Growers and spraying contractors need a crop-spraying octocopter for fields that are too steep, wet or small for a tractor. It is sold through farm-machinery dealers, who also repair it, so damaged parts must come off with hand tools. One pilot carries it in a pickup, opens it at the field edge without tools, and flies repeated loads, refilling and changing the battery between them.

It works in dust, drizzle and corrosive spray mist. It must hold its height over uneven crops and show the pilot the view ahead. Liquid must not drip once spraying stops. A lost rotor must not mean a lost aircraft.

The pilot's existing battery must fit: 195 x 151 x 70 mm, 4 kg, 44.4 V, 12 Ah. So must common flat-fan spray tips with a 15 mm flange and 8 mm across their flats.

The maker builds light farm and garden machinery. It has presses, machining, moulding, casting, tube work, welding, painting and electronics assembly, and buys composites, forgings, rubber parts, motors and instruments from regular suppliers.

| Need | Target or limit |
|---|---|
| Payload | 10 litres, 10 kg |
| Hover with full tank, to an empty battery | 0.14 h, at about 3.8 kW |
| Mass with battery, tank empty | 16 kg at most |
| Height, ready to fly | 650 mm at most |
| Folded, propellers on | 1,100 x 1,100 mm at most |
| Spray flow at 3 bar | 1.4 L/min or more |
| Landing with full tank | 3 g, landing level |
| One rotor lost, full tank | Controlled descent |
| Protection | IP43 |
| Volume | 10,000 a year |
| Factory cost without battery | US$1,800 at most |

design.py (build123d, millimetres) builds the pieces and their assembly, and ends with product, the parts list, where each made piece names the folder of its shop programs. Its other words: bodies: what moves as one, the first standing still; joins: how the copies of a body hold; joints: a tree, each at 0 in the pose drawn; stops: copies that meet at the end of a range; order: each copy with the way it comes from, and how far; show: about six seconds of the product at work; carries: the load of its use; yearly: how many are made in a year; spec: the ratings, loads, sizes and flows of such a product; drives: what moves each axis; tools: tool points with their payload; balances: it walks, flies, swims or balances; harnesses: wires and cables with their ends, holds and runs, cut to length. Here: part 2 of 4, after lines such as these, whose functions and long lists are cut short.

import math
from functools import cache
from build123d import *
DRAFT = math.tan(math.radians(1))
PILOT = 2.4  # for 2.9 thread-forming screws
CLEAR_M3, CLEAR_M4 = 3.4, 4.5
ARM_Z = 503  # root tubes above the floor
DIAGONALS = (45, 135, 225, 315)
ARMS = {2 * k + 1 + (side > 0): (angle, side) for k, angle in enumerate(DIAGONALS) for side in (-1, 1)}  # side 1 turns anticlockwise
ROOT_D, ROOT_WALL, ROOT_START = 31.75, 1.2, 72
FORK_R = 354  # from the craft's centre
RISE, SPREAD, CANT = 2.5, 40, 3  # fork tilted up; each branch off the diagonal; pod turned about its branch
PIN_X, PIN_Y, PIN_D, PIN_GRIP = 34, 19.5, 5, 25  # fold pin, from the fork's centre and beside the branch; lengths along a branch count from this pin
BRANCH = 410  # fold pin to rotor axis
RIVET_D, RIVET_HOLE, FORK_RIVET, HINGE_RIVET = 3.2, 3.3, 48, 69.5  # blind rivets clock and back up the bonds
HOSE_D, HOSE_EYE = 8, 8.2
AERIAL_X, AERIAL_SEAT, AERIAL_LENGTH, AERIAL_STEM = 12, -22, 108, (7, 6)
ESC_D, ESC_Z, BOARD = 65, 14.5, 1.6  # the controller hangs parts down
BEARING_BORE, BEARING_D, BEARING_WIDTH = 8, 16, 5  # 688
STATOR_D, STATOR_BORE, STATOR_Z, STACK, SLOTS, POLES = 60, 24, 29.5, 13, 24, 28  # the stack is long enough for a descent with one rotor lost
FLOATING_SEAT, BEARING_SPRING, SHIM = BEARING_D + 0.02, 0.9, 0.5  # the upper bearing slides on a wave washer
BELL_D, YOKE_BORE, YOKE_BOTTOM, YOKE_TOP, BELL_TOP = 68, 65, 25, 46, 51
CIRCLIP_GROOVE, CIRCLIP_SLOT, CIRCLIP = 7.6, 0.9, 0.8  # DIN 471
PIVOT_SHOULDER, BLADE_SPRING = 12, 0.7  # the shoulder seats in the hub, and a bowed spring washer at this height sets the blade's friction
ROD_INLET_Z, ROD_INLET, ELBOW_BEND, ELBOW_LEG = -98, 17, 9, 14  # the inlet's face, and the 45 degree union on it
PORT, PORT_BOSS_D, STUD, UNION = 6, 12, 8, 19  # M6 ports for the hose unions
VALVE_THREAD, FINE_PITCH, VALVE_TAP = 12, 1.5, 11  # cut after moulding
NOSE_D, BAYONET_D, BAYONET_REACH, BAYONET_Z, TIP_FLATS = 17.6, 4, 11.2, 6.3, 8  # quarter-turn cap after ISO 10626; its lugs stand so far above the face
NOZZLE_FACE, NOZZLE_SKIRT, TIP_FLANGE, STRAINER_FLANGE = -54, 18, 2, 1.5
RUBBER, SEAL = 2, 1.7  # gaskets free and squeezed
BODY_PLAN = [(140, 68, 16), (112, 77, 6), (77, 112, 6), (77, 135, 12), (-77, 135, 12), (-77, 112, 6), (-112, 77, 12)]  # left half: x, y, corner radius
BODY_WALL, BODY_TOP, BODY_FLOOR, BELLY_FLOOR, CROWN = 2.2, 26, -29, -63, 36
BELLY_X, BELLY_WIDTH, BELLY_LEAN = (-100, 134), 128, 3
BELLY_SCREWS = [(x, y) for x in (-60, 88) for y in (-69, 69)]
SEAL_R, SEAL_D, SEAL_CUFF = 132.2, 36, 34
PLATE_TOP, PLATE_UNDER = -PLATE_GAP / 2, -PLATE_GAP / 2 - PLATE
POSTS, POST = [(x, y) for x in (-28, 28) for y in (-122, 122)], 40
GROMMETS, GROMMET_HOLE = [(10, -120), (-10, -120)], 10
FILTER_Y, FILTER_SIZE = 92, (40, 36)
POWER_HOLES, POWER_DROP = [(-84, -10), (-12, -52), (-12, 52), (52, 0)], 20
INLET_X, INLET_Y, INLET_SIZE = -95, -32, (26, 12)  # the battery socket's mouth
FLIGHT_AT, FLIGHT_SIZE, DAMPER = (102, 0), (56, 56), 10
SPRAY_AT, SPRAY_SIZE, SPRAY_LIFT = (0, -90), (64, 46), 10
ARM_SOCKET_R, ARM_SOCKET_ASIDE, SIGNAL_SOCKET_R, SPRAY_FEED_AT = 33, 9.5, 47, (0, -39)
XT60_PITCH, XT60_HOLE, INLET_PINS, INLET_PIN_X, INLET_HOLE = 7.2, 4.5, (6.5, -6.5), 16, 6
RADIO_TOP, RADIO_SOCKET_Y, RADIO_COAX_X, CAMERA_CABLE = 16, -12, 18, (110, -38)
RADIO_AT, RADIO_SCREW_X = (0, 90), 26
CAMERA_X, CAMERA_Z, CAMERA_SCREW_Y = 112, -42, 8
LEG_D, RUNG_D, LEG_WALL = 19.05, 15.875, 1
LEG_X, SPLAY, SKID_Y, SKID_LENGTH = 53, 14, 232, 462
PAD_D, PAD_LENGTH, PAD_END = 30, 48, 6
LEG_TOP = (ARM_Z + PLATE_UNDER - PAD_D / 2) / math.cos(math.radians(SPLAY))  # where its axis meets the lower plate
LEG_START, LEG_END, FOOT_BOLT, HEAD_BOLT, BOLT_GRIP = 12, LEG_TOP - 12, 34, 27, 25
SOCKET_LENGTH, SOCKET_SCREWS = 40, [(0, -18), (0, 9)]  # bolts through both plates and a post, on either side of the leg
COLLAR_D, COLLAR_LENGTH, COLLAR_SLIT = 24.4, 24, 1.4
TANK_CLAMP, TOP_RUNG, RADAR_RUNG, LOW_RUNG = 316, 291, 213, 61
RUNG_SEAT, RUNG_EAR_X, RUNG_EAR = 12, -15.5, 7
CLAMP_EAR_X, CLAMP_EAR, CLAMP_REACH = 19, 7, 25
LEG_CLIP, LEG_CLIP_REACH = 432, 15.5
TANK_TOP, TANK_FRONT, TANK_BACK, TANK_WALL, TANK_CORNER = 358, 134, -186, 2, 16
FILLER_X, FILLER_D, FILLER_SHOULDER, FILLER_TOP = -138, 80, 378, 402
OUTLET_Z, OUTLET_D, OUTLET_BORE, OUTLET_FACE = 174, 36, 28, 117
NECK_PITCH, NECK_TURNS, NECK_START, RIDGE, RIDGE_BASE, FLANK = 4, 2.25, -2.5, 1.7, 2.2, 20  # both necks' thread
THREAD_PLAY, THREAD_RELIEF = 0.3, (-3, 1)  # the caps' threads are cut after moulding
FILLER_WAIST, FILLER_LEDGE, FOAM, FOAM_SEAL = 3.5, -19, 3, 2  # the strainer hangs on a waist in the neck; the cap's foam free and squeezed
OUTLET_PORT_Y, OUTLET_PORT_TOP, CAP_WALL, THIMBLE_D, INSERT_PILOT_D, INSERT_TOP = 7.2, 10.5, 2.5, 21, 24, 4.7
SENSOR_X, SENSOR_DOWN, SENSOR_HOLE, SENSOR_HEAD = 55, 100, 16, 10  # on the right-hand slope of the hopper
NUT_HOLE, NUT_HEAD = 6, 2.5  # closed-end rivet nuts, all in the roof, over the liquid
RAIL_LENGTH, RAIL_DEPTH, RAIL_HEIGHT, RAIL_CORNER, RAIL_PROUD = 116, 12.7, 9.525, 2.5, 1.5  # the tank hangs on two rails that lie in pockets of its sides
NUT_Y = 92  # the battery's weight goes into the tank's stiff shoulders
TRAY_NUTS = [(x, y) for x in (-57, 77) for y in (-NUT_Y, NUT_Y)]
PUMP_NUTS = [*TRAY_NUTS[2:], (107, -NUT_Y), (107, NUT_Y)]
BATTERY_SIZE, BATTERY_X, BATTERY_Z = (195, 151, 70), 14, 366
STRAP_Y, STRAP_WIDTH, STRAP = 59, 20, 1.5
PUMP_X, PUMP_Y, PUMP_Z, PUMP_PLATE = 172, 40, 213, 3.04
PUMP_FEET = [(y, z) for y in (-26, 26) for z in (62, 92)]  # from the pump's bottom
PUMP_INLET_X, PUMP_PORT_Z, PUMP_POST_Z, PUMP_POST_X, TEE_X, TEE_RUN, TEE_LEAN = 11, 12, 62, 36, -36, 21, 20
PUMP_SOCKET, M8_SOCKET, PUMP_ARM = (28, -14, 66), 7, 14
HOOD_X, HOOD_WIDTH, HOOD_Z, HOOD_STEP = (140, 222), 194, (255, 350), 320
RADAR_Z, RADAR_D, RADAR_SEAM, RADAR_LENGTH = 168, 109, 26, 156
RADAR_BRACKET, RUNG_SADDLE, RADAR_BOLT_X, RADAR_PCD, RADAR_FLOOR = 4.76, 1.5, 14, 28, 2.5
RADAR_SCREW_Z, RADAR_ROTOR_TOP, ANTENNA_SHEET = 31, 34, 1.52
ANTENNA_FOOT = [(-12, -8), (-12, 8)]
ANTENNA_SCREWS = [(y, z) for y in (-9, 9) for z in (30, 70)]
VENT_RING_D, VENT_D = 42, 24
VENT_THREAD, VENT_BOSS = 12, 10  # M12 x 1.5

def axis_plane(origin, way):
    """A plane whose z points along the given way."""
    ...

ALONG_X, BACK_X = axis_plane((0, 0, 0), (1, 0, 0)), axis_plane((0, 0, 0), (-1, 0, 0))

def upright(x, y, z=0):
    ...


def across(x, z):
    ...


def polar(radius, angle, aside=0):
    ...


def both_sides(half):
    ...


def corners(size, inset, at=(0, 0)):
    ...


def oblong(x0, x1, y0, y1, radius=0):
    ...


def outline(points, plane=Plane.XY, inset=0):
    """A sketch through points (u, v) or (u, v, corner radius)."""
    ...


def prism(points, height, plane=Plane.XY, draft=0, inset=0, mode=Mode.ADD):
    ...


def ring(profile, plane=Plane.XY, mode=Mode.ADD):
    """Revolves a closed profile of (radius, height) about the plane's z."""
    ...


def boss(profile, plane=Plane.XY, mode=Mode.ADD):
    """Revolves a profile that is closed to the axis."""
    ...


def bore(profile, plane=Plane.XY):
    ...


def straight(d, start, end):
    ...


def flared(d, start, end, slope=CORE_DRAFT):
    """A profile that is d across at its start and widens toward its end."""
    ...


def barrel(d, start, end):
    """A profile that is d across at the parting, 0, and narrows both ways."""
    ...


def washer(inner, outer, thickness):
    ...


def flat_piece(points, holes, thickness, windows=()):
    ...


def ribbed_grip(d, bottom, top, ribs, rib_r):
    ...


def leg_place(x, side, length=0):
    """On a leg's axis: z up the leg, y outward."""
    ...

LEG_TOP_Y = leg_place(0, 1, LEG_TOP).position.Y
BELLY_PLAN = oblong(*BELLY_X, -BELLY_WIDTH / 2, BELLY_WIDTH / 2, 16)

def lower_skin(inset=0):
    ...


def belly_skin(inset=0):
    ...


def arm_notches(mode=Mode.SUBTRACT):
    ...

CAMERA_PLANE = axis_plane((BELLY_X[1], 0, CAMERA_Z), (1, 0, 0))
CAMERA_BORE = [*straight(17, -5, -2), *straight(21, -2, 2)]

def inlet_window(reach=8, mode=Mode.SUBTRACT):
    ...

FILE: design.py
def make_lower_cover():
    with BuildPart() as cover:
        add(lower_skin())
        prism(both_sides(BODY_PLAN), 2.5, inset=1.2)
        add(lower_skin(BODY_WALL), mode=Mode.SUBTRACT)
        prism(both_sides(BODY_PLAN), 2.5, inset=BODY_WALL / math.cos(math.radians(2)), mode=Mode.SUBTRACT)
        arm_notches()
        for angle in DIAGONALS:
            prism(oblong(SEAL_R - 6, SEAL_R + 6, -SEAL_D / 2 - 0.5, SEAL_D / 2 + 0.5), 3, Plane.XY.rotated((0, 0, angle)), mode=Mode.SUBTRACT)
        for x, y in POSTS:
            boss(flared(10, PLATE_UNDER, BODY_FLOOR + 1, DRAFT), upright(x, y))
            bore([*straight(CLEAR_M3, PLATE_UNDER, PLATE_UNDER - 2), *flared(6.6, PLATE_UNDER - 2, BODY_FLOOR, DRAFT)], upright(x, y))
        with BuildSketch(Plane.XY.offset(BODY_FLOOR)):
            with Locations(*GROMMETS):
                Circle(GROMMET_HOLE / 2)
            with Locations((0, -FILTER_Y), (0, FILTER_Y)), GridLocations(6, 0, 6, 1):
                SlotOverall(26, 3, rotation=90)  # air inlets under the filters
        extrude(amount=3, mode=Mode.SUBTRACT)
        for x in (-LEG_X, LEG_X):
            for side in (-1, 1):
                prism(oblong(x - 13.6, x + 13.6, side * (LEG_TOP_Y - 26), side * (LEG_TOP_Y + 16.1), 5), 5, Plane.XY.offset(BODY_FLOOR), draft=2, mode=Mode.SUBTRACT)
        prism(BELLY_PLAN, 4, Plane.XY.offset(BODY_FLOOR), draft=-1, inset=1.05, mode=Mode.SUBTRACT)
        for x, y in BELLY_SCREWS:
            boss(flared(6, BODY_FLOOR + 9, BODY_FLOOR + 1, DRAFT), upright(x, y))
            bore(straight(PILOT, BODY_FLOOR, BODY_FLOOR + 9), upright(x, y))
    return cover.part


def make_belly_pan():
    """Comes off between the legs, and bares the power board and the camera."""
    rim = Plane.XY.offset(BODY_FLOOR)
    with BuildPart() as belly:
        add(belly_skin())
        prism(BELLY_PLAN, 2.5, rim, inset=1.2)
        for x, y in BELLY_SCREWS:
            prism(centred((10, 14), (x, y - math.copysign(2, y)), 4), -BODY_WALL, rim)
            bore(straight(3.1, BODY_FLOOR - BODY_WALL, BODY_FLOOR), upright(x, y))
        add(belly_skin(BODY_WALL), mode=Mode.SUBTRACT)
        prism(BELLY_PLAN, 2.5, rim, inset=BODY_WALL / math.cos(math.radians(BELLY_LEAN)), mode=Mode.SUBTRACT)
        bore(CAMERA_BORE, CAMERA_PLANE)
        inlet_window()
    return belly.part


def make_arm_seal():
    with BuildPart() as seal:
        lip = [(SEAL_D / 2 + 1.6, 3.4, 1), (SEAL_D / 2 + 1.6, 1.5), (SEAL_D / 2 + 0.35, 1.5)]
        ring([*both_sides(lip), *straight(ROOT_D, -3.4, SEAL_CUFF), (SEAL_D / 2 - 0.6, SEAL_CUFF, 1), (SEAL_D / 2, 3.4)])  # its cuff runs on along the tube
    return seal.part


FILTER_OUTLINE = oblong(-FILTER_SIZE[0] / 2, FILTER_SIZE[0] / 2, -FILTER_SIZE[1] / 2, FILTER_SIZE[1] / 2, 3)
FILTER = 10


def make_air_filter():
    with BuildPart() as pad:
        prism(FILTER_OUTLINE, FILTER)
    return pad.part


def centred(size, at, radius=3):
    return oblong(at[0] - size[0] / 2, at[0] + size[0] / 2, at[1] - size[1] / 2, at[1] + size[1] / 2, radius)


SOCKET_SEAL, SOCKET_SEAL_WIDTH = 6, 6  # closed-cell foam between the battery socket and the belly's wall
SOCKET_SEAL_OUTLINE, SOCKET_SEAL_WINDOW = (centred([side + 2 * width for side in INLET_SIZE], (0, 0), 3 + width) for width in (SOCKET_SEAL_WIDTH, -0.2))


def make_socket_seal():
    return flat_piece(SOCKET_SEAL_OUTLINE, [], SOCKET_SEAL, [SOCKET_SEAL_WINDOW])


POWER_OUTLINE = oblong(-92.8, 58, -57, 57, 8)
ARM_SOCKETS = {n: (angle, polar(ARM_SOCKET_R, angle, side * ARM_SOCKET_ASIDE), polar(SIGNAL_SOCKET_R, angle, side * 4.5)) for n, (angle, side) in ARMS.items()}
POWER_PINS = [*[(*polar(ARM_SOCKET_R, angle, side * ARM_SOCKET_ASIDE + pin * XT60_PITCH / 2), XT60_HOLE) for angle, side in ARMS.values() for pin in (-1, 1)],
              *[(INLET_X + INLET_PIN_X, INLET_Y + y, INLET_HOLE) for y in INLET_PINS]]


def make_power_board():
    return flat_piece(POWER_OUTLINE, [(x, y, 3.2) for x, y in POWER_HOLES] + POWER_PINS, BOARD)


def make_flight_controller():
    return flat_piece(centred(FLIGHT_SIZE, (0, 0)), [(x, y, 3.2) for x, y in corners(FLIGHT_SIZE, 4)], BOARD)


def make_spray_board():
    return flat_piece(centred(SPRAY_SIZE, (0, 0)), [(x, y, 3.2) for x, y in corners(SPRAY_SIZE, 4)], BOARD)


# ---------------------------------------------------------------- landing gear

def make_leg():
    with BuildPart() as leg:
        ring(oblong(LEG_D / 2 - LEG_WALL, LEG_D / 2, LEG_START, LEG_END))
        bore(straight(BOLT_HOLE, -LEG_D, LEG_D), across(0, FOOT_BOLT))
        bore(straight(BOLT_HOLE, -LEG_D, LEG_D), axis_plane((0, 0, LEG_TOP - HEAD_BOLT), (1, 0, 0)))
    return leg.part


def cross_tube(d, length, holes):
    with BuildPart() as tube:
        ring(oblong(d / 2 - LEG_WALL, d / 2, -length / 2, length / 2), ALONG_X)
        for x in holes:
            bore(straight(BOLT_HOLE, -d, d), across(x, 0))
    return tube.part


BOLT_HOLE, RUNG_LENGTH = 4.2, 2 * (LEG_X - RUNG_SEAT)


def make_skid():
    return cross_tube(LEG_D, SKID_LENGTH, [-LEG_X, LEG_X])


def make_rung():
    return cross_tube(RUNG_D, RUNG_LENGTH, [])


def make_radar_rung():
    return cross_tube(RUNG_D, RUNG_LENGTH, [-RADAR_BOLT_X, RADAR_BOLT_X])


SOCKET_FACE = Plane.XY.rotated((-SPLAY, 0, 0))
SOCKET_PAD, SOCKET_CORE, SOCKET_BORE, SOCKET_LEAD_IN = 6.5, 16.6, 19.5, 0.75  # the leg is bonded and bolted in it
SOCKET_TAPS = [(SOCKET_FACE.shift_origin(SOCKET_FACE.from_local_coords(at)), depth) for at, depth in zip(SOCKET_SCREWS, (SOCKET_PAD, 10))]


def make_leg_socket(cast=False):
    seat = LEG_END - LEG_TOP
    with BuildPart() as socket:
        prism(oblong(-8, 8, -25, 0, 5), -16, Plane.XY.offset(8), draft=2)
        split(bisect_by=SOCKET_FACE.offset(-SOCKET_PAD))
        prism(oblong(-13, 13, -13, 13, 8), -SOCKET_LENGTH - 4, Plane.XY.offset(4), draft=1)
        bore(flared(SOCKET_CORE, 4, -SOCKET_LENGTH, 1.2 * DRAFT))
        prism(oblong(-4.5, 4.5, 2, 11, 3), seat - 4, Plane.XY.offset(4), draft=3)  # takes the outer bolt
        split(bisect_by=SOCKET_FACE, keep=Keep.BOTTOM)
        if not cast:
            bore([*straight(SOCKET_BORE, seat, SOCKET_LEAD_IN - SOCKET_LENGTH), (SOCKET_BORE / 2 + SOCKET_LEAD_IN, -SOCKET_LENGTH)])
            bore(straight(BOLT_HOLE, -15, 15), axis_plane((0, 0, -HEAD_BOLT), (1, 0, 0)))
            for plane, depth in SOCKET_TAPS:
                bore([*straight(3.3, -depth - 3, -depth - 1.5), *straight(4, -depth - 1.5, 0)], plane)
    return socket.part


SKID_BORE, FOOT_BORE = flared(LEG_D + 0.25, 0, 22), flared(LEG_D + 0.25, LEG_START, 48)


def make_skid_tee():
    with BuildPart() as tee:
        boss([(11.3, -22), *straight(COLLAR_D, -16, 16), (11.3, 22)], ALONG_X)
        boss([*straight(COLLAR_D - 0.4, 0, 44), (11.4, 48)])
        for z in (0, FOOT_BOLT):
            boss(barrel(10, -BOLT_GRIP / 2, BOLT_GRIP / 2), across(0, z))
            bore(straight(BOLT_HOLE, -15, 15), across(0, z))
        bore(SKID_BORE, ALONG_X)
        bore(SKID_BORE, BACK_X)
        bore(FOOT_BORE)
    return tee.part


def make_skid_pad():
    with BuildPart() as pad:
        boss([(PAD_D / 2, 0, 1), (PAD_D / 2 - 0.5, PAD_LENGTH, 3)])
        bore(straight(LEG_D - 0.4, 0, PAD_LENGTH - PAD_END))
    return pad.part


COLLAR_BORE = [*straight(LEG_D, 0, COLLAR_LENGTH / 2 - 0.5), (LEG_D / 2 + 0.5, COLLAR_LENGTH / 2)]
RUNG_BORE = flared(RUNG_D + 0.06, RUNG_SEAT, 27)


def collar_slit(way, start, length, mode=Mode.SUBTRACT):
    return prism(oblong(0, way * 28, -COLLAR_SLIT / 2, COLLAR_SLIT / 2), length, Plane.XY.offset(start), mode=mode)


def make_rung_tee():
    with BuildPart() as tee:
        boss(straight(COLLAR_D, -COLLAR_LENGTH / 2, COLLAR_LENGTH / 2))
        boss([(10.4, 0), (9.8, RUNG_BORE[-1][1])], ALONG_X)
        boss(barrel(9, -RUNG_EAR, RUNG_EAR), across(RUNG_EAR_X, 0))
        for side in (-1, 1):
            prism(oblong(RUNG_EAR_X, -8, -2.2, 2.2), side * (RUNG_EAR - 0.5), Plane.XZ, draft=1)
        bore(both_sides(COLLAR_BORE[:0:-1]))
        bore(RUNG_BORE, ALONG_X)
        collar_slit(-1, -COLLAR_LENGTH / 2, COLLAR_LENGTH)
        bore([*flared(PILOT, 0, -RUNG_EAR)[::-1], *flared(3.1, 0, RUNG_EAR)], across(RUNG_EAR_X, 0))
    return tee.part


LEG_CLIP_EYE = axis_plane((0, LEG_CLIP_REACH, 0), (1, 0, 0))


def make_leg_clip():
    with BuildPart() as clip:
        ring(oblong(LEG_D / 2 + 0.05, LEG_D / 2 + 1.7, -2.8, 2.8))
        ring(both_sides([(HOSE_EYE / 2 + 1.7, 2.4), (HOSE_EYE / 2, 3)]), LEG_CLIP_EYE)
    return clip.part


def make_tank_clamp():
    with BuildPart() as clamp:
        boss(straight(COLLAR_D, -COLLAR_LENGTH / 2, COLLAR_LENGTH / 2))
        boss(barrel(11.5, -CLAMP_REACH, CLAMP_EAR), across(CLAMP_EAR_X, 0))
        for side in (-1, 1):
            prism(both_sides([(CLAMP_EAR_X + 7, 7, 4), (9, 11)]), side * 4.2, Plane.XZ, draft=1)
        bore(both_sides(COLLAR_BORE[:0:-1]))
        collar_slit(1, -COLLAR_LENGTH / 2, COLLAR_LENGTH)
        bore([*flared(CLEAR_M4, 0, -CLAMP_REACH)[::-1], flared(CLEAR_M4, 0, CLAMP_EAR)[1]], across(CLAMP_EAR_X, 0))
    return clamp.part


# ---------------------------------------------------------------- tank and pumps

def pebble(facets, radius, inset=0, mirrored=True):
    """A convex body bounded by facets (a point, the outward normal), with every edge rounded."""
    with BuildPart() as body:
        Box(1200, 1200, 1200)
        for (x, y, z), (i, j, k) in facets:
            for side in (1, -1) if j and mirrored else (1,):
                split(bisect_by=Plane((x, side * y, z), z_dir=(i, side * j, k)).offset(-radius), keep=Keep.BOTTOM)
        offset(amount=radius - inset, kind=Kind.ARC)
    return body.part


RAILS = {side: leg_place(0, side, TANK_CLAMP) * Pos(0, -CLAMP_REACH, 0) for side in (-1, 1)}
RAIL_TAPS = [across(way * (LEG_X - CLAMP_EAR_X), 0) for way in (-1, 1)]
TANK_SIDE = (RAILS[1] * Pos(0, -RAIL_PROUD, 0)).position
TANK_FACETS = [((0, 0, TANK_TOP), (0, DRAFT, 1)), ((TANK_FRONT, 0, 0), (1, DRAFT, 0)), ((TANK_BACK, 0, 0), (-1, DRAFT, 0)), (tuple(TANK_SIDE), (0, *polar(1, SPLAY))),
               ((TANK_BACK, 52, 340), (-0.62, 0.78, 0.1)), ((TANK_FRONT, 104, 0), (1, 1, 0)),  # corners
               ((-175, 0, 284), (-0.69, DRAFT, -0.73)), ((TANK_FRONT, 0, 272), (0.92, DRAFT, -0.39)), ((0, 146, 250), (0, 0.63, -0.78)),  # hopper
               ((90, 0, 150), (-0.17, 0.05, -1))]  # the floor falls to the outlet
TANK_GRIP = [((0, 113, 0), (0, -1, 0)), ((82, 113, 0), (-1, -0.6, 0)), ((0, 113, 332), (0, -0.3, 1)), ((0, 113, 308), (0, -0.5, -1)), ((190, 0, 0), (1, 0, 0)), ((0, 190, 0), (0, 1, 0))]
TANK_POCKET = [(tuple((RAILS[1] * Pos(*at)).position), normal) for at, normal in (
    ((0, -RAIL_DEPTH - 0.1, 0), (0, *polar(-1, SPLAY))), ((0, 0, RAIL_HEIGHT / 2 + 0.05), (0, *polar(1, SPLAY + 90))), ((0, -RAIL_DEPTH, 0.2 - RAIL_HEIGHT / 2), (0, -0.05, -1)),
    *[((way * (RAIL_LENGTH / 2 + RAIL_CORNER), -RAIL_DEPTH, 0), (way, -0.05, 0)) for way in (-1, 1)], ((0, 20, 0), (0, 1, 0)))]
FILLER_PLANE, OUTLET_PLANE = upright(FILLER_X, 0, FILLER_TOP), axis_plane((OUTLET_FACE, 0, OUTLET_Z), (1, 0, 0))


def thread_ridge(neck_d, turns, top, play=0):
    """The ridge on a neck, from the top downward; with play, the groove in its cap."""
    slope = math.tan(math.radians(FLANK))
    tooth = both_sides([(neck_d / 2 + rise, RIDGE_BASE / 2 + 2 * play / 3 - rise * slope) for rise in (-0.4, RIDGE + play)])
    with BuildPart() as quarter:
        with BuildLine() as path:
            Helix(NECK_PITCH, NECK_PITCH / 4, neck_d / 2)
        sweep(outline(tooth, Plane.XZ), path.wire(), is_frenet=True)
    heights = [top - (k + 1) * NECK_PITCH / 4 for k in range(round(4 * turns))]
    return [Pos(0, 0, z) * Rot(0, 0, 360 * z / NECK_PITCH) * quarter.part for z in heights]


@cache
def tank_skin(inset=0, neck=0):
    with BuildPart() as skin:
        add(pebble(TANK_FACETS, TANK_CORNER, inset))
        for facets, radius in ((TANK_GRIP, 8), (TANK_POCKET, RAIL_CORNER)):
            hollow = pebble(facets, radius, -inset, mirrored=False)
            add([hollow, hollow.mirror(Plane.XZ)], mode=Mode.SUBTRACT)
            fillet(skin.edges(Select.NEW), 4 - inset)
        shoulder, wall, shift = FILLER_SHOULDER - FILLER_TOP, FILLER_D / 2 - inset, 0.4 * inset
        boss([(wall + 5, -75), (wall + 5, shoulder - 8.5 - shift), (wall - FILLER_WAIST, shoulder - shift), (wall - FILLER_WAIST, FILLER_LEDGE - FILLER_WAIST + shift),
              (wall, FILLER_LEDGE + shift), (wall, neck)], FILLER_PLANE)
        fillet(skin.edges(Select.NEW), 2 + inset)
        boss(straight(OUTLET_D - 2 * inset, -50, -inset), OUTLET_PLANE)
        fillet(skin.edges(Select.NEW), 2 + inset)
        if not inset:
            for plane, d in ((FILLER_PLANE, FILLER_D), (OUTLET_PLANE, OUTLET_D)):
                add([plane * ridge for ridge in thread_ridge(d, NECK_TURNS, NECK_START)])
    return skin.part


NUT_SEATS = [upright(x, y, TANK_TOP - NUT_Y * DRAFT + 0.05) for x, y in TRAY_NUTS[:2] + PUMP_NUTS]
NUT_TOP = NUT_SEATS[0].origin.Z + NUT_HEAD
HOPPER_AT, HOPPER_WAY = (Vector(x, -y, z) for x, y, z in TANK_FACETS[8])
SENSOR = axis_plane(HOPPER_AT + Vector(SENSOR_X, 0, 0) + Vector(1, 0, 0).cross(HOPPER_WAY) * SENSOR_DOWN, HOPPER_WAY)


def make_tank():
    with BuildPart() as tank:
        add(tank_skin())
        add(tank_skin(TANK_WALL, 1), mode=Mode.SUBTRACT)
        bore(straight(OUTLET_BORE, -4, 1), OUTLET_PLANE)
        bore(straight(SENSOR_HOLE, -4, 1), SENSOR)
        add([boss(straight(NUT_HOLE, -5, 1), seat, Mode.PRIVATE) for seat in NUT_SEATS], mode=Mode.SUBTRACT)
    return tank.part


def make_tank_rail():
    with BuildPart() as rail:
        prism(oblong(-RAIL_DEPTH, 0, -RAIL_HEIGHT / 2, RAIL_HEIGHT / 2, RAIL_CORNER), RAIL_LENGTH, Plane.YZ.offset(-RAIL_LENGTH / 2))
        for plane in RAIL_TAPS:
            bore(straight(4, -RAIL_DEPTH, 0), plane)
    return rail.part


def screw_cap(neck_d, floor, skirt, ribs, threaded):
    """A ribbed cap on a neck whose mouth is at z = 0; without its thread, as moulded."""
    crest, root = neck_d / 2 + THREAD_PLAY, neck_d / 2 + RIDGE + THREAD_PLAY
    ribbed_grip(2 * (root + CAP_WALL), -skirt, floor + CAP_WALL, ribs, 1.8)
    bore([*flared(2 * crest - 0.1, floor, -THREAD_END), *flared(2 * root + 0.1, -THREAD_END - RIDGE, -skirt)])
    if threaded:
        bore(straight(2 * root + 0.1, *THREAD_RELIEF))
        add(thread_ridge(neck_d, 4, NECK_START + NECK_PITCH / 2, THREAD_PLAY), mode=Mode.SUBTRACT)


FILLER_SKIRT, OUTLET_SKIRT, THREAD_END, CAP_OFF = 22, 14, 12, 1260


def make_filler_cap(threaded=True):
    with BuildPart() as cap:
        screw_cap(FILLER_D, FOAM_SEAL, FILLER_SKIRT, 12, threaded)
        bore(straight(1.5, 0, 8))  # vent
    return cap.part


OUTLET_PORTS = [(-OUTLET_PORT_Y, 0), (OUTLET_PORT_Y, 0)]


def make_outlet_cap(threaded=True):
    """A ring nut: the insert and its hoses stand still while it turns."""
    with BuildPart() as cap:
        screw_cap(OUTLET_D, INSERT_TOP, OUTLET_SKIRT, 8, threaded)
        bore(straight(OUTLET_BORE + 1.5, INSERT_TOP, INSERT_TOP + CAP_WALL))
    return cap.part


def make_outlet_insert(tapped=True):
    with BuildPart() as insert:
        boss([(INSERT_PILOT_D / 2 - 0.5, -5), *flared(INSERT_PILOT_D, -4, SEAL), *straight(OUTLET_D, SEAL, INSERT_TOP)])
        bore(flared(THIMBLE_D - 0.5, SEAL, -5))
        for x, y in OUTLET_PORTS:
            boss(flared(PORT_BOSS_D, OUTLET_PORT_TOP, INSERT_TOP, DRAFT), upright(x, y))
            bore(straight(PORT, SEAL, OUTLET_PORT_TOP) if tapped else flared(PORT - 1.3, OUTLET_PORT_TOP, SEAL), upright(x, y))
    return insert.part


FILLER_GASKET, NOZZLE_GASKET, VENT_GASKET, BLEED_DISC = (70, 81), (10.2, 17), (12.5, VENT_RING_D), 9.4


def make_outlet_gasket():
    """A top hat: it seals in the neck's bore and on its face"""
    with BuildPart() as gasket:
        ring([*straight(INSERT_PILOT_D - 0.3, -4, RUBBER), *straight(OUTLET_BORE + 4, RUBBER, 0), (OUTLET_BORE / 2 + 0.25, 0), (OUTLET_BORE / 2 + 0.2, -3), (OUTLET_BORE / 2 - 0.4, -4)])
    return gasket.part


def make_filler_gasket():
    return washer(*FILLER_GASKET, FOAM)


def make_nozzle_gasket():
    return washer(*NOZZLE_GASKET, RUBBER)


def make_vent_gasket():
    return washer(*VENT_GASKET, RUBBER)


def disc(d, thickness):
    with BuildPart() as piece:
        boss(straight(d, 0, thickness))
    return piece.part


def make_bleed_disc():
    return disc(BLEED_DISC, RUBBER)


TRAY_FLOOR, TRAY_WALL, TRAY_HEIGHT = 2.2, 2.8, 30
TRAY_FEET = {at: NUT_TOP + PUMP_PLATE * (at in PUMP_NUTS) - BATTERY_Z for at in TRAY_NUTS}
TRAY_FLARE, RAMP_LENGTH, RAMP_WIDTH = 6, 14, 90  # they lead the battery in
TRAY_RAMP = [(BATTERY_SIZE[0] / 2 + x, z) for x, z in ((0, 0), (RAMP_LENGTH, TANK_TOP - BATTERY_Z), (RAMP_LENGTH, TANK_TOP - BATTERY_Z - 1), (RAMP_LENGTH - 5, TANK_TOP - BATTERY_Z + 0.2), (-0.6, -TRAY_FLOOR))]


def make_battery_tray():
    x, y = BATTERY_SIZE[0] / 2, BATTERY_SIZE[1] / 2 + 0.3
    with BuildPart() as tray:
        prism(both_sides([(x, y + TRAY_WALL + TRAY_FLARE), (80, y + TRAY_WALL), (-x, y + TRAY_WALL, 2), (-x, 41), (-x - TRAY_WALL - 0.5, 41)]), -TRAY_FLOOR)
        prism(oblong(-x - TRAY_WALL, -x, -40, 40), TRAY_HEIGHT, draft=1)
        for start, end in ((-92, -50), (-42, 20), (28, 46), (54, 72)):
            for side in (-1, 1):
                prism(oblong(start, end, side * y, side * (y + TRAY_WALL)), TRAY_HEIGHT, draft=1)
        for side in (-1, 1):
            prism([(u, side * (y + v)) for u, v in ((80, 0), (x, TRAY_FLARE), (x, TRAY_FLARE + TRAY_WALL), (80, TRAY_WALL))], TRAY_HEIGHT, draft=1)
        prism(TRAY_RAMP, RAMP_WIDTH, Plane.XZ.offset(-RAMP_WIDTH / 2))
        with BuildSketch():
            with GridLocations(52, 46, 2, 3):
                RectangleRounded(42, 34, 6)
        extrude(amount=-TRAY_FLOOR, mode=Mode.SUBTRACT)
        for (u, v), foot in TRAY_FEET.items():
            prism(centred((26, 36), (u - BATTERY_X, v - math.copysign(9, v)), 6), -TRAY_FLOOR)
            boss(flared(13, foot, -1, DRAFT), upright(u - BATTERY_X, v))
            bore([*straight(CLEAR_M4, foot, foot + 2), *flared(9, foot + 2, 0, DRAFT)], upright(u - BATTERY_X, v))
    return tray.part


PUMP_PLATE_X, PUMP_PLATE_BOTTOM, PUMP_PLATE_TOP = TANK_FRONT + 0.1, 53, 108
PUMP_ARM_Z, PUMP_ARM_END = NUT_TOP - PUMP_Z, PUMP_NUTS[0][0] - 8 - PUMP_PLATE_X
PUMP_PLATE_HOLES = [(-PUMP_Y, 80, 36), (PUMP_Y, 80, 36)]
PUMP_PLATE_TAPS = [(side * PUMP_Y + y, z) for side in (-1, 1) for y, z in PUMP_FEET]


def pump_plate_outline(top):
    inner, outer = NUT_Y - PUMP_ARM / 2, NUT_Y + PUMP_ARM / 2
    half = [(PUMP_PLATE_BOTTOM, inner - 10, 6), (PUMP_PLATE_TOP - 20, outer, 6), (top, outer), (top, inner), (PUMP_PLATE_TOP, inner, 8)]
    return [(y, z, *radius) for z, y, *radius in both_sides(half)]


def make_pump_plate():
    """It lies against the tank's front and hangs by two arms from its roof"""
    t, bend = PUMP_PLATE, PUMP_ARM_Z - PUMP_PLATE - 1
    with BuildPart() as plate:
        add(flat_piece(pump_plate_outline(bend), PUMP_PLATE_HOLES + [(y, z, 3) for y, z in PUMP_PLATE_TAPS], t))
        for y in (-NUT_Y, NUT_Y):
            prism([(bend, 0), (PUMP_ARM_Z, 0, t), (PUMP_ARM_Z, PUMP_ARM_END), (PUMP_ARM_Z + t, PUMP_ARM_END), (PUMP_ARM_Z + t, t, 2 * t), (bend, t)], PUMP_ARM, Plane.YZ.offset(y - PUMP_ARM / 2))
        for x, y in PUMP_NUTS:
            bore(straight(CLEAR_M4, PUMP_ARM_Z, PUMP_ARM_Z + t), across(y, x - PUMP_PLATE_X))
    return plate.part


HOOD_WALL = 2
HOOD_OPEN = [((100, 0, 0), (-1, 0, 0)), ((0, 0, 220), (0, 0, -1))]
HOOD_BAND = [((HOOD_X[1], 0, 0), (1, 0, 0)), ((HOOD_X[0], HOOD_WIDTH / 2, 0), (0.04, 1, 0)), ((HOOD_X[1], 0, HOOD_STEP), (0.04, 0, 1)), ((HOOD_X[1], 78, 0), (1, 1, 0))]
HOOD_CROWN = [((HOOD_X[1] - 4, 0, 0), (1, 0, 0)), ((HOOD_X[0], 80, 0), (0.04, 1, 0)), ((HOOD_X[0], 0, HOOD_Z[1]), (0.04, 0, 1)), ((HOOD_X[1], 0, HOOD_STEP - 4), (1, 0, 0.8))]


def hood_skin(inset=0):
    return [pebble(HOOD_OPEN + HOOD_BAND, 8, inset), pebble(HOOD_OPEN + HOOD_CROWN, 18, inset)]


def make_pump_hood():
    with BuildPart() as hood:
        add(hood_skin())
        add(hood_skin(HOOD_WALL), mode=Mode.SUBTRACT)
        split(bisect_by=Plane.YZ.offset(HOOD_X[0]))
        split(bisect_by=Plane((HOOD_X[1], 0, HOOD_Z[0]), z_dir=(-DRAFT, 0, 1)))
        for y in (-PUMP_Y, PUMP_Y):
            well, depth = axis_plane((PUMP_X + PUMP_POST_X, y, PUMP_Z + PUMP_POST_Z), (1, 0, 0)), HOOD_X[1] - PUMP_X - PUMP_POST_X
            boss(flared(10, 0, depth - 1, DRAFT), well)
            bore([*straight(CLEAR_M3, 0, 2), *flared(6.8, 2, depth, DRAFT)], well)
    return hood.part


# ---------------------------------------------------------------- radar

RADAR_RUNG_AT = leg_place(0, -1, RADAR_RUNG).position
RADAR_MOTOR_SCREWS = [polar(RADAR_PCD / 2, angle) for angle in DIAGONALS]
RADAR_BRACKET_OUTLINE = oblong(-23, 23, -22, RADAR_RUNG_AT.Z - RADAR_Z + 9, 6)
RADAR_SOCKET_HOLE = (0, 0, 12.4)
RADAR_BRACKET_HOLES = [*[(x, y, CLEAR_M3) for x, y in RADAR_MOTOR_SCREWS], *[(side * RADAR_BOLT_X, RADAR_RUNG_AT.Z - RADAR_Z, CLEAR_M4) for side in (-1, 1)]]
RADOME_SCREWS = [axis_plane((0, 0, RADAR_SCREW_Z), (*polar(1, angle), 0)) for angle in DIAGONALS]
RADAR_SPIGOT_R, RADAR_RING_Z, RADAR_GROOVE = 51.5, 37, (100, 2.5)  # O-ring 100 x 2


def make_radar_bracket():
    return flat_piece(RADAR_BRACKET_OUTLINE, [RADAR_SOCKET_HOLE, *RADAR_BRACKET_HOLES], RADAR_BRACKET)


RUNG_FLAT = RUNG_D / 2 + RUNG_SADDLE


def make_rung_saddle():
    """A pair gives the bracket and its bolts flat seats on the round rung"""
    with BuildPart() as saddle:
        prism(centred((42, 12), (0, 0), 1), 4, draft=2)
        bore(straight(RUNG_D, -22, 22), axis_plane((0, 0, RUNG_FLAT), (1, 0, 0)))
        for x in (-RADAR_BOLT_X, RADAR_BOLT_X):
            bore(flared(CLEAR_M4, 0, 4, DRAFT), upright(x, 0))
    return saddle.part


def make_radar_base(cast=False):
    skin = [(30, 0, 3), (RADAR_D / 2 - 0.15, RADAR_SEAM - 3), (RADAR_D / 2, RADAR_SEAM), (RADAR_SPIGOT_R + 0.15, RADAR_SEAM), (RADAR_SPIGOT_R - 0.15, RADAR_RING_Z + 3),
            (RADAR_SPIGOT_R - 0.7, RADAR_RING_Z + 4)]
    with BuildPart() as hollow:
        boss([(29.6, RADAR_FLOOR, 2), (47.4, 19, 2), (48.3, RADAR_RING_Z + 4)])
        for angle in DIAGONALS:
            bore(flared(5.5, RADAR_RING_Z - 2, 10, 2 * DRAFT), upright(*polar(47.5, angle)))  # leaves a boss that keeps each screw's hole blind
    with BuildPart() as base:
        boss(skin)
        add(hollow.part, mode=Mode.SUBTRACT)
        bore(straight(12.2, 0, RADAR_FLOOR))
        for x, y in RADAR_MOTOR_SCREWS:
            bore(straight(CLEAR_M3, 0, RADAR_FLOOR), upright(x, y))
        if not cast:
            ring(oblong(RADAR_GROOVE[0] / 2, RADAR_D / 2, RADAR_RING_Z - RADAR_GROOVE[1] / 2, RADAR_RING_Z + RADAR_GROOVE[1] / 2), mode=Mode.SUBTRACT)
            for screw in RADOME_SCREWS:
                bore([*straight(2.5, RADAR_SPIGOT_R - 5, RADAR_SPIGOT_R - 4), *straight(3, RADAR_SPIGOT_R - 4, RADAR_SPIGOT_R + 1)], screw)
    return base.part

def make_radome(drilled=True):
    with BuildPart() as radome:
        boss([(RADAR_D / 2, RADAR_SEAM), (RADAR_D / 2 - 3, RADAR_LENGTH, 14)])
        bore([(RADAR_SPIGOT_R + 0.35, RADAR_SEAM), (RADAR_SPIGOT_R + 0.02, RADAR_RING_Z + 4), (49.5, RADAR_LENGTH - 2, 12)])
        boss(flared(VENT_THREAD + 4.5, RADAR_LENGTH - VENT_BOSS, RADAR_LENGTH - 1, DRAFT))
        bore(straight(VENT_THREAD, RADAR_LENGTH - VENT_BOSS, RADAR_LENGTH) if drilled else flared(VENT_THREAD - FINE_PITCH - 0.3, RADAR_LENGTH, RADAR_LENGTH - VENT_BOSS))
        if drilled:
            for screw in RADOME_SCREWS:
                bore(straight(CLEAR_M3, 50, 56), screw)
    return radome.part


ANTENNA_WIDTH, ANTENNA_TOE, ANTENNA_HEIGHT = 30, 19, 78


def make_antenna_carrier():
    t = ANTENNA_SHEET
    with BuildPart() as carrier:
        prism([(-ANTENNA_TOE, 0), (0, 0, 2 * t), (0, ANTENNA_HEIGHT), (-t, ANTENNA_HEIGHT), (-t, t, t), (-ANTENNA_TOE, t)], ANTENNA_WIDTH, Plane.XZ.offset(-ANTENNA_WIDTH / 2))
        fillet([*carrier.edges().filter_by(Axis.X).group_by(Axis.Z)[-1], *carrier.edges().filter_by(Axis.Z).group_by(Axis.X)[0]], 3)
        for x, y in ANTENNA_FOOT:
            bore(straight(CLEAR_M3, 0, t), upright(x, y))
        for y, z in ANTENNA_SCREWS:
            bore(straight(CLEAR_M3, -t, 0), axis_plane((0, y, z), (1, 0, 0)))
    return carrier.part


# ---------------------------------------------------------------- bought parts

def hexagon(flats):
    return [polar(flats / math.sqrt(3), angle) for angle in range(0, 360, 60)]


def button_screw(d, length):
    """ISO 7380; those that meet no lock nut have a locking patch to DIN 267-28"""
    head, high, key = {3: (5.7, 1.65, 2), 4: (7.6, 2.2, 2.5)}[d]
    with BuildPart() as screw:
        boss([(0.38 * d, -length), *straight(d, 0.12 * d - length, 0), *straight(head, 0, 0.15 * high), (0.41 * head, 0.62 * high), (0.22 * head, high)])
        prism(hexagon(key), -0.65 * high, Plane.XY.offset(high), mode=Mode.SUBTRACT)
    return screw.part


def cap_screw(length):
    """ISO 4762, M3."""
    with BuildPart() as screw:
        boss([(1.15, -length), *straight(3, 0.35 - length, 0), *straight(5.5, 0, 2.7), (2.5, 3)])
        prism(hexagon(2.5), -1.65, Plane.XY.offset(3), mode=Mode.SUBTRACT)
    return screw.part


def tapping_screw(length):
    with BuildPart() as screw:
        boss([(0.3, -length), *straight(2.9, 2.3 - length, 0), *straight(5.5, 0, 1.4), (1.8, 2.4)])
        with BuildSketch(Plane.XY.offset(2.4)):
            Rectangle(2.8, 0.7)
            Rectangle(0.7, 2.8)
        extrude(amount=-1.3, mode=Mode.SUBTRACT)
    return screw.part


def make_lock_nut():
    """ISO 10511, M4."""
    with BuildPart() as nut:
        prism(hexagon(7), 3.2)
        boss([(3.3, 3.2), (2.8, 5)])
        bore(straight(4, 0, 5))
    return nut.part


def shoulder_screw(shoulder, thread):
    """5 mm shoulder, M4; the origin is under the head."""
    with BuildPart() as screw:
        boss([(1.6, -shoulder - thread), *straight(4, 0.4 - shoulder - thread, -shoulder), *straight(PIN_D - 0.03, -shoulder, 0), *straight(9, 0, 2.6), (4.1, 3)])
        prism(hexagon(2.5), -2, Plane.XY.offset(3), mode=Mode.SUBTRACT)
    return screw.part


def make_blind_rivet():
    grip = 3.35
    with BuildPart() as rivet:
        boss([(1.6, -grip - 3), (2.3, -grip - 1.2), *straight(RIVET_D, -grip, 0), *straight(6.7, 0, 0.45), (2.2, 1.05), (1, 1.3), (1, 0.4)])
    return rivet.part


def top_hat(inner, shank_d, shank, flange_d, flange):
    """A clinch nut or a flanged sleeve; the origin is under the flange."""
    with BuildPart() as bush:
        ring([*straight(shank_d, -shank, 0), *straight(flange_d, 0, flange), *straight(inner, flange, -shank)])
    return bush.part


def make_bearing_outer_ring():
    with BuildPart() as outer:
        ring(oblong(5.45, BEARING_D / 2, 0, BEARING_WIDTH))
        ring(oblong(4.85, 6, 1.7, BEARING_WIDTH - 1.7))  # the row of balls
    return outer.part


def make_bearing_inner_ring():
    with BuildPart() as inner:
        ring(oblong(BEARING_BORE / 2, 5.4, 0, BEARING_WIDTH))
        ring(oblong(4.8, 6, 1.68, BEARING_WIDTH - 1.68), mode=Mode.SUBTRACT)  # the balls' track
    return inner.part


def make_bearing_spring():
    """Three waves, drawn a little into the bearing; free it is 1.9 high."""
    wave = BEARING_SPRING / 2
    rims = [Edge.make_spline([(*polar(d / 2, angle), wave * (1 + math.cos(math.radians(3 * angle)))) for angle in range(0, 360, 15)], periodic=True) for d in (12.8, 15.6)]
    with BuildPart() as spring:
        extrude(Face.make_surface_from_curves(*rims), 0.2, dir=(0, 0, 1))
    return spring.part


def make_blade_spring():
    """Bowed, and drawn a little into the screw's head; free it is 1.3 high."""
    with BuildPart() as spring:
        with BuildSketch(Plane.XZ):
            with BuildLine():
                ThreePointArc((-6.5, 0.025), (0, BLADE_SPRING), (6.5, 0.025))
            trace(line_width=0.25)
        extrude(amount=6.5, both=True)
        ring(oblong(2.65, 6, -1, 2), mode=Mode.INTERSECT)
    return spring.part


def standoff(length):
    with BuildPart() as post:
        prism(hexagon(5.5), length)
        bore(straight(3, 0, length))
    return post.part


def make_damper():
    with BuildPart() as damper:
        boss([*straight(7, 0, 1), *straight(6, 2, DAMPER - 2), *straight(7, DAMPER - 1, DAMPER)])
        bore(straight(3, 0, 4.7))
        bore(straight(3, DAMPER - 4.9, DAMPER))
    return damper.part


def make_rivet_nut():
    grip = -TANK_WALL - 0.3
    with BuildPart() as nut:
        boss([(NUT_HOLE / 2 - 0.5, -13), *straight(NUT_HOLE, -12.5, 0), *straight(10, 0, NUT_HEAD)])
        boss(straight(9, grip - 1.2, grip))  # the bulge that setting raises behind the wall
        bore(straight(4, -11.5, NUT_HEAD))
    return nut.part


def make_circlip():
    inner = CIRCLIP_GROOVE / 2
    with BuildPart() as clip:
        with BuildSketch():
            with Locations((0, 0.3)):
                Circle(inner + 1.2)
            with Locations((0, -inner - 1.2)):
                RectangleRounded(6.6, 3.6, 1)
                Rectangle(1.8, 6, mode=Mode.SUBTRACT)
            Circle(inner, mode=Mode.SUBTRACT)
            with Locations((-2.1, -5.4), (2.1, -5.4)):
                Circle(0.6, mode=Mode.SUBTRACT)
        extrude(amount=CIRCLIP)
    return clip.part


def make_stator_stack():
    with BuildPart() as stack:
        with BuildSketch(Plane.XY.offset(STATOR_Z)):
            Circle(STATOR_D / 2)
            with PolarLocations(0, SLOTS, 180 / SLOTS):
                Polygon((18, -1.3), (28.6, -2.7), (28.9, -0.8), (31, -0.8), (31, 0.8), (28.9, 0.8), (28.6, 2.7), (18, 1.3), align=None, mode=Mode.SUBTRACT)
            Circle(STATOR_BORE / 2, mode=Mode.SUBTRACT)
        extrude(amount=STACK)
    return stack.part


def make_stator_winding():
    with BuildPart() as coil:
        prism(both_sides([(28.4, 3.4), (18.6, 2.2)]), STACK + 4, Plane.XY.offset(STATOR_Z - 2))
        prism(oblong(18, 29, -1.15, 1.15), STACK, Plane.XY.offset(STATOR_Z), mode=Mode.SUBTRACT)
    with BuildPart() as winding:
        ring(oblong(17, 19.5, STATOR_Z - 1.8, STATOR_Z - 0.2))  # links from coil to coil
        with PolarLocations(0, SLOTS):
            add(coil.part)
    return winding.part


def make_magnet_ring():
    with BuildPart() as rotor:
        ring(oblong(YOKE_BORE / 2, BELL_D / 2, YOKE_BOTTOM, YOKE_TOP))
        with BuildSketch(Plane.XY.offset(STATOR_Z - 0.5)):
            with PolarLocations(STATOR_D / 2 + 1.5, POLES, 5):
                Rectangle(2.3, 5.4)
        extrude(amount=STACK + 1)
    return rotor.part


def make_spray_tip():
    """Flat-fan tip with the usual 15 mm flange, and flats along its fan."""
    with BuildPart() as tip:
        boss([*straight(15, -TIP_FLANGE, 0), *straight(12, 0, 8), (3.8, 8), (3.8, 12, 2)])
        for side in (-1, 1):
            prism(oblong(-7, 7, side * TIP_FLATS / 2, side * 7), 8, mode=Mode.SUBTRACT)
        bore([*straight(6, -TIP_FLANGE, 7), *straight(1, 10, 12)])
        prism([(0, 10.4), (1, 12.2), (-1, 12.2)], 12, Plane.YZ.offset(-6), mode=Mode.SUBTRACT)
    return tip.part


def make_nozzle_strainer():
    """Lies under the tip, on the same 15 mm flange; its check valve stops the drip when the pump does."""
    with BuildPart() as strainer:
        boss([(5, -22, 1), (5, 0), *straight(15, 0, STRAINER_FLANGE)])
        bore(straight(6, -22, STRAINER_FLANGE))  # the way through mesh and valve
    return strainer.part


def make_hose_union():
    """Round, and tightened by a key down its bore; pressing the collar frees the hose. The origin is on the sealing face."""
    with BuildPart() as union:
        boss([*straight(PORT, -STUD, 0), (5.5, 0), *straight(13.5, 1.2, UNION - 3), *straight(10, UNION - 3, UNION - 1.5), *straight(13, UNION - 1.5, UNION)])
        prism(hexagon(3), STUD + UNION, Plane.XY.offset(-STUD), mode=Mode.SUBTRACT)
    return union.part


ELBOW_PLANE = axis_plane((0, 0, ELBOW_BEND), (0, 1, 1))


def make_hose_elbow():
    with BuildPart() as elbow:
        boss([*straight(PORT, -STUD, 0), (5.5, 0), (5.5, ELBOW_BEND + 4.5, 2)])
        boss(straight(10, 0, ELBOW_LEG), ELBOW_PLANE)
        prism(hexagon(12), 3.5, Plane.XY.offset(0.5))
        prism(hexagon(12), 6.5, ELBOW_PLANE.offset(7))
        bore(straight(3.5, -STUD, ELBOW_BEND + 1.5))
        bore(straight(3, 0, ELBOW_LEG), ELBOW_PLANE)
    return elbow.part


def make_aerial():
    with BuildPart() as aerial:
        boss([(4, -AERIAL_LENGTH, 2), (5.5, -24), *straight(12, -22, 0), *straight(AERIAL_STEM[0], 0, AERIAL_STEM[1])])
    return aerial.part


def make_blanking_plug():
    """Keeps spray out of the cooling air in the forks that carry no aerial"""
    with BuildPart() as plug:
        boss([(5.5, -1.5, 1), (5.5, 0), *straight(AERIAL_STEM[0] + 0.5, 0, 4), (AERIAL_STEM[0] / 2 - 0.5, 5)])
    return plug.part


def gh_socket(pins, plane):
    """A JST GH header whose mouth is 4 above the plane."""
    mouth = centred((1.25 * pins + 1.4, 4.4), (0, 0), 0)
    prism(mouth, 4, plane, inset=-0.7)
    prism(mouth, -3.2, plane.offset(4), mode=Mode.SUBTRACT)


CAMERA_SOCKET, RADIO_SOCKET = axis_plane((0, -12, PLATE_UNDER - 12), (0, -1, 0)), upright(0, RADIO_SOCKET_Y, RADIO_TOP)


def make_camera():
    with BuildPart() as camera:
        prism(oblong(-10, 10, -12, 12, 3), CAMERA_Z - 12 - PLATE_UNDER, Plane.XY.offset(PLATE_UNDER))
        boss([*straight(12, 10, 13), *straight(15, 13, 17)], axis_plane((0, 0, CAMERA_Z), (1, 0, 0)))
        gh_socket(5, CAMERA_SOCKET)
        for side in (-1, 1):
            bore(straight(3, PLATE_UNDER - 6, PLATE_UNDER), upright(0, side * CAMERA_SCREW_Y))
    return camera.part


def make_radio():
    with BuildPart() as radio:
        prism(oblong(-30, 30, -18, 18, 3), RADIO_TOP - 5, Plane.XY.offset(5))
        with BuildSketch(Plane.XY.offset(RADIO_TOP)):
            with Locations((0, 6)), GridLocations(5, 0, 9, 1):
                Rectangle(1.5, 20)
        extrude(amount=4)
        gh_socket(8, RADIO_SOCKET)
        for side in (-1, 1):
            boss(straight(2, 0, 0.4), upright(side * RADIO_COAX_X, RADIO_SOCKET_Y, RADIO_TOP))  # U.FL
            boss(straight(7, 0, 5), upright(side * RADIO_SCREW_X, 0))
            bore(straight(3, 0, 6), upright(side * RADIO_SCREW_X, 0))
    return radio.part


def make_satellite_receiver():
    with BuildPart() as receiver:
        prism(oblong(-16, 16, -16, 16, 5), 10)
        chamfer(receiver.faces().sort_by(Axis.Z)[-1].edges(), 1.5)
    return receiver.part


def make_grommet():
    with BuildPart() as grommet:
        ring(both_sides([(GROMMET_HOLE / 2, BODY_WALL / 2), (7, BODY_WALL / 2), (7, 2.8, 1), (3.5, 2.8, 1)]))
    return grommet.part


def make_battery_socket():
    with BuildPart() as socket:
        prism(centred(INLET_SIZE, (0, 0)), 22, Plane.YZ)
        prism(centred(INLET_SIZE, (0, 0)), 10, Plane.YZ, inset=1.2, mode=Mode.SUBTRACT)
    return socket.part


PLUG_LENGTH = 28


def make_battery_plug():
    with BuildPart() as plug:
        prism(centred(INLET_SIZE, (0, 0)), -PLUG_LENGTH, Plane.YZ)
        prism(centred(INLET_SIZE, (0, 0)), 9.5, Plane.YZ, inset=1.18)
        for x in (-24, -20, -16):
            prism(centred(INLET_SIZE, (0, 0)), 2, Plane.YZ.offset(x), inset=-0.8)
    return plug.part


def make_battery():
    with BuildPart() as pack:
        prism(centred(BATTERY_SIZE, (0, 0), 5), BATTERY_SIZE[2])
        fillet(pack.faces().sort_by(Axis.Z)[-1].edges(), 3)
        with Locations((0, 0, 48)), GridLocations(20, BATTERY_SIZE[1], 8, 2):
            Box(8, 3, 24, mode=Mode.SUBTRACT)  # cooling slots
        with Locations((BATTERY_SIZE[0] / 2, 0, 42)):
            Box(16, 70, 20, mode=Mode.SUBTRACT)  # hand grip
    return pack.part


def make_battery_strap():
    x, top = BATTERY_SIZE[0] / 2, BATTERY_SIZE[2]
    loop = [(-x, -TRAY_FLOOR), (x, -TRAY_FLOOR), (x, top, 3), (-x, top, 3)]
    side = Plane.XZ.offset(-STRAP_WIDTH / 2)
    back, shelf = TANK_BACK - BATTERY_X, TANK_TOP - BATTERY_Z
    with BuildPart() as strap:
        prism(loop, STRAP_WIDTH, side, inset=-STRAP)
        prism([(-x, 8), (-x - 30, shelf + 2), (back - 2, shelf + 2, 17), (back - 2, -50), (back - 6, -52), (back - 27, -78), (back - 20, -84), (back, -57),
               (back, shelf, 15), (-x - 29, shelf), (-x, 5.7)], STRAP_WIDTH, side)  # the tail hangs over the tank with its buckle
        prism(loop, STRAP_WIDTH, side, mode=Mode.SUBTRACT)
    return strap.part


def make_filler_strainer():
    """Its shoulder rests on the waist in the neck, under the cap's seal."""
    neck, ledge = FILLER_D / 2 - TANK_WALL - 0.6, FILLER_LEDGE + 0.25
    with BuildPart() as basket:
        boss([(30, -50), (neck - FILLER_WAIST, ledge - 1), (neck, ledge), (neck, -5)])
        bore([(29, -49), (neck - FILLER_WAIST - 1, ledge), (neck - 1, ledge + 1), (neck - 1, -5)])
        with BuildSketch(Plane.XY.offset(-50)):
            with GridLocations(8, 8, 5, 5):
                Rectangle(6, 6)  # mesh
        extrude(amount=1, mode=Mode.SUBTRACT)
    return basket.part


def make_outlet_strainer():
    with BuildPart() as thimble:
        boss([(THIMBLE_D / 2, -30, 2), (THIMBLE_D / 2, 0)])
        bore(straight(THIMBLE_D - 2, -29, 0))
        with Locations((0, 0, -16)), PolarLocations(THIMBLE_D / 2, 8, 22.5):
            Box(4, 4, 20, mode=Mode.SUBTRACT)  # mesh
    return thimble.part


def make_sensor_bush():
    lip = -TANK_WALL - 0.1
    with BuildPart() as bush:
        ring([(5.8, -6), (7.5, -6), (8.8, lip), *straight(SENSOR_HOLE + 0.4, lip, 0), *straight(22, 0, RUBBER), (5.8, RUBBER)])
    return bush.part


def m8_socket(plane):
    """A round sealed socket whose mouth is on the plane."""
    boss(straight(10, -M8_SOCKET - 1, 0), plane)
    bore(straight(8, -M8_SOCKET, 0), plane)


LEVEL_SOCKET = SENSOR_HEAD + 2


def make_level_sensor():
    with BuildPart() as sensor:
        boss([(1, -20), (6, -15), (6, -10), (6.4, -6.1), *straight(12, -6.1, RUBBER), *straight(22, RUBBER, 4), (8, 4), (8, SENSOR_HEAD, 2)])
        m8_socket(Plane.XY.offset(LEVEL_SOCKET))
    return sensor.part


PUMP_BACK = PUMP_PLATE_X + PUMP_PLATE - PUMP_X


def make_pump():
    with BuildPart() as pump:
        prism(oblong(-20, 20, -20, 20, 6), 24)
        boss([*straight(37, 0, 28), *straight(42, 28, 48), (18, 48), (18, 112, 3)])
        prism(oblong(-31, 31, 56, 98, 4), 3, Plane.YZ.offset(PUMP_BACK))
        prism(oblong(-8, 8, 60, 94, 2), -PUMP_BACK, Plane.YZ.offset(PUMP_BACK))
        for y, z in PUMP_FEET:
            bore(straight(CLEAR_M3, 0, 3), axis_plane((PUMP_BACK, y, z), (1, 0, 0)))
        post = axis_plane((0, 0, PUMP_POST_Z), (1, 0, 0))
        boss(straight(8, 0, PUMP_POST_X), post)
        bore(straight(3, PUMP_POST_X - 8, PUMP_POST_X), post)
        x, y, z = PUMP_SOCKET
        prism(oblong(10, x + 6, y - 6, y + 6, 3), 12, Plane.XY.offset(z + M8_SOCKET))
        m8_socket(axis_plane(PUMP_SOCKET, (0, 0, -1)))
        boss([(7, 0), (7, 26, 1)], axis_plane((0, 0, PUMP_PORT_Z), (1, 0, 0)))  # pressure sensor
        for x, y in corners((40, 40), 5):
            boss(straight(5.5, -2, 0), upright(x, y))  # the head's screws
        bore(straight(PORT, 0, STUD + 2), upright(PUMP_INLET_X, 0))
        bore(straight(24, 8, 20), upright(2, 0))  # valve chamber
        bore([*straight(5, 0, 13), *straight(10, 13, 20)], axis_plane((0, 0, PUMP_PORT_Z), (-1, 0, 0)))
        bore([*straight(28, 30, 44), *straight(5.1, 44, 54), *straight(27, 54, 104), *straight(5.1, 104, 112)])
    return pump.part


def make_pump_rotor():
    with BuildPart() as rotor:
        boss([*straight(5, 34, 54.1), *straight(26, 54.1, 103.9), *straight(5, 103.9, 112)])
        boss(straight(18, 32, 40), upright(1.5, 0))  # the eccentric that works the diaphragm
    return rotor.part


def make_hose_tee():
    port = -TEE_X - 20
    with BuildPart() as tee:
        boss(both_sides([(6, TEE_RUN), (6, TEE_RUN - 3), (7, TEE_RUN - 3), (7, 8), (6, 7)]), across(0, 0))
        boss(straight(10, 0, port + 6), ALONG_X)
        prism(hexagon(13), -5, Plane.YZ.offset(port))
        bore(straight(5.5, -TEE_RUN, TEE_RUN), across(0, 0))
        bore(straight(5, 0, port + 6), ALONG_X)
    return tee.part


def make_radar_motor():
    with BuildPart() as motor:
        boss([*straight(12, -10, RADAR_FLOOR), *straight(42, RADAR_FLOOR, 22)])
        bore(straight(10.06, 10, 22))
        for x, y in RADAR_MOTOR_SCREWS:
            bore(straight(3, RADAR_FLOOR, RADAR_FLOOR + 6), upright(x, y))
    return motor.part


def make_radar_rotor():
    with BuildPart() as rotor:
        boss([*straight(10, 10, 22.4), (21, 22.4), (21, RADAR_ROTOR_TOP, 1)])
        for x, y in ANTENNA_FOOT:
            bore(straight(3, RADAR_ROTOR_TOP - 6, RADAR_ROTOR_TOP), upright(x, y))
    return rotor.part


ANTENNA_SOCKET = axis_plane((0, 26, 36), (-1, 0, 0))


def make_radar_antenna():
    with BuildPart() as antenna:
        prism(oblong(-40, 40, 12, 106, 4), 6, Plane.YZ)
        with BuildSketch(Plane.YZ.offset(6)):
            with Locations((0, 59)), GridLocations(12, 0, 6, 1):
                Rectangle(4, 80)  # columns of patches
        extrude(amount=0.3)
        gh_socket(4, ANTENNA_SOCKET)
        for y, z in ANTENNA_SCREWS:
            bore(straight(3, 0, 5.4), axis_plane((0, y, z), (1, 0, 0)))
    return antenna.part


def make_radar_seal():
    with BuildPart() as seal:
        Torus(51, 1)
    return seal.part


def make_radar_vent():
    with BuildPart() as vent:
        boss([*straight(VENT_THREAD, -10, 0), (VENT_D / 2, 0), (VENT_D / 2, 2.5, 1.5)])
    return vent.part


# ---------------------------------------------------------------- where each copy sits, and how it gets there

UP, DOWN, AHEAD, BEHIND, LEFT, RIGHT = (0, 0, 1), (0, 0, -1), (1, 0, 0), (-1, 0, 0), (0, 1, 0), (0, -1, 0)
FLIP, BODY = Rot(180, 0, 0), Pos(0, 0, ARM_Z)
PLACES, BODIES, JOINS, JOINTS, STOPS, DRIVES, GROUPS = {}, {"frame": []}, [], [], [], [], []
ROOTS = {n: BODY * Rot(0, 0, angle) for n, (angle, _) in ARMS.items()}
PIVOTS = {n: ROOTS[n] * Pos(FORK_R, 0, 0) * Rot(0, -RISE, 0) * Rot(0, 0, side * SPREAD) * Pos(PIN_X, 0, 0) for n, (_, side) in ARMS.items()}
PODS = {n: PIVOTS[n] * Rot(side * CANT, 0, 0) * Pos(BRANCH, 0, 0) for n, (_, side) in ARMS.items()}
NOZZLE_ARMS, AERIAL_DIAGONALS, REAR_DIAGONALS = (2, 3, 6, 7), (135, 315), (135, 225)


def point(place, x=0, y=0, z=0):
    return [round(v, 3) for v in (place * Pos(x, y, z)).position]


def heading(place, way):
    return [round(v, 6) for v in (place * Pos(*way)).position - place.position]


class Bench:
    """One sub-assembly: its frame, the body that it moves with, and the steps that build it."""

    def __init__(self, name, frame=Location(), body="frame"):
        self.name, self.frame, self.body, self.steps = name, frame, body, []

    def copy(self, piece, place, body=None):
        PLACES.setdefault(piece, []).append(self.frame * (Location(place) if isinstance(place, Plane) else place))
        name = f"{piece}-{len(PLACES[piece])}"
        BODIES.setdefault(body or self.body, []).append(name)
        return name

    def step(self, names, way, travel=40, **words):
        self.steps.append({"put": names, "from": heading(self.frame, way), "travel": travel, **words})

    def put(self, piece, place=Location(), way=UP, travel=60, join=None, body=None, **words):
        name = self.copy(piece, place, body)
        self.step([name], way, travel, **words)
        if join:
            JOINS.append([name, *join])
        return name

    def fasten(self, piece, places, travel=20, body=None, join=None):
        """Parts that go in along their own axes, all the same way."""
        places = [Location(place) if isinstance(place, Plane) else place for place in places]
        names = [self.copy(piece, place, body) for place in places]
        self.step(names, heading(places[0], UP), travel)
        JOINS.extend([name, *join] for name in names if join)
        return names

    def take(self, other, way, travel=60, **words):
        GROUPS.append({"group": other.name, "steps": other.steps})
        self.step(["@" + other.name], way, travel, **words)


def joint(name, on, place, axis=UP, kind="hinge", **words):
    JOINTS.append({"name": name, "type": kind, "on": on, "moves": name, "at": point(place), "axis": heading(place, axis), **words})
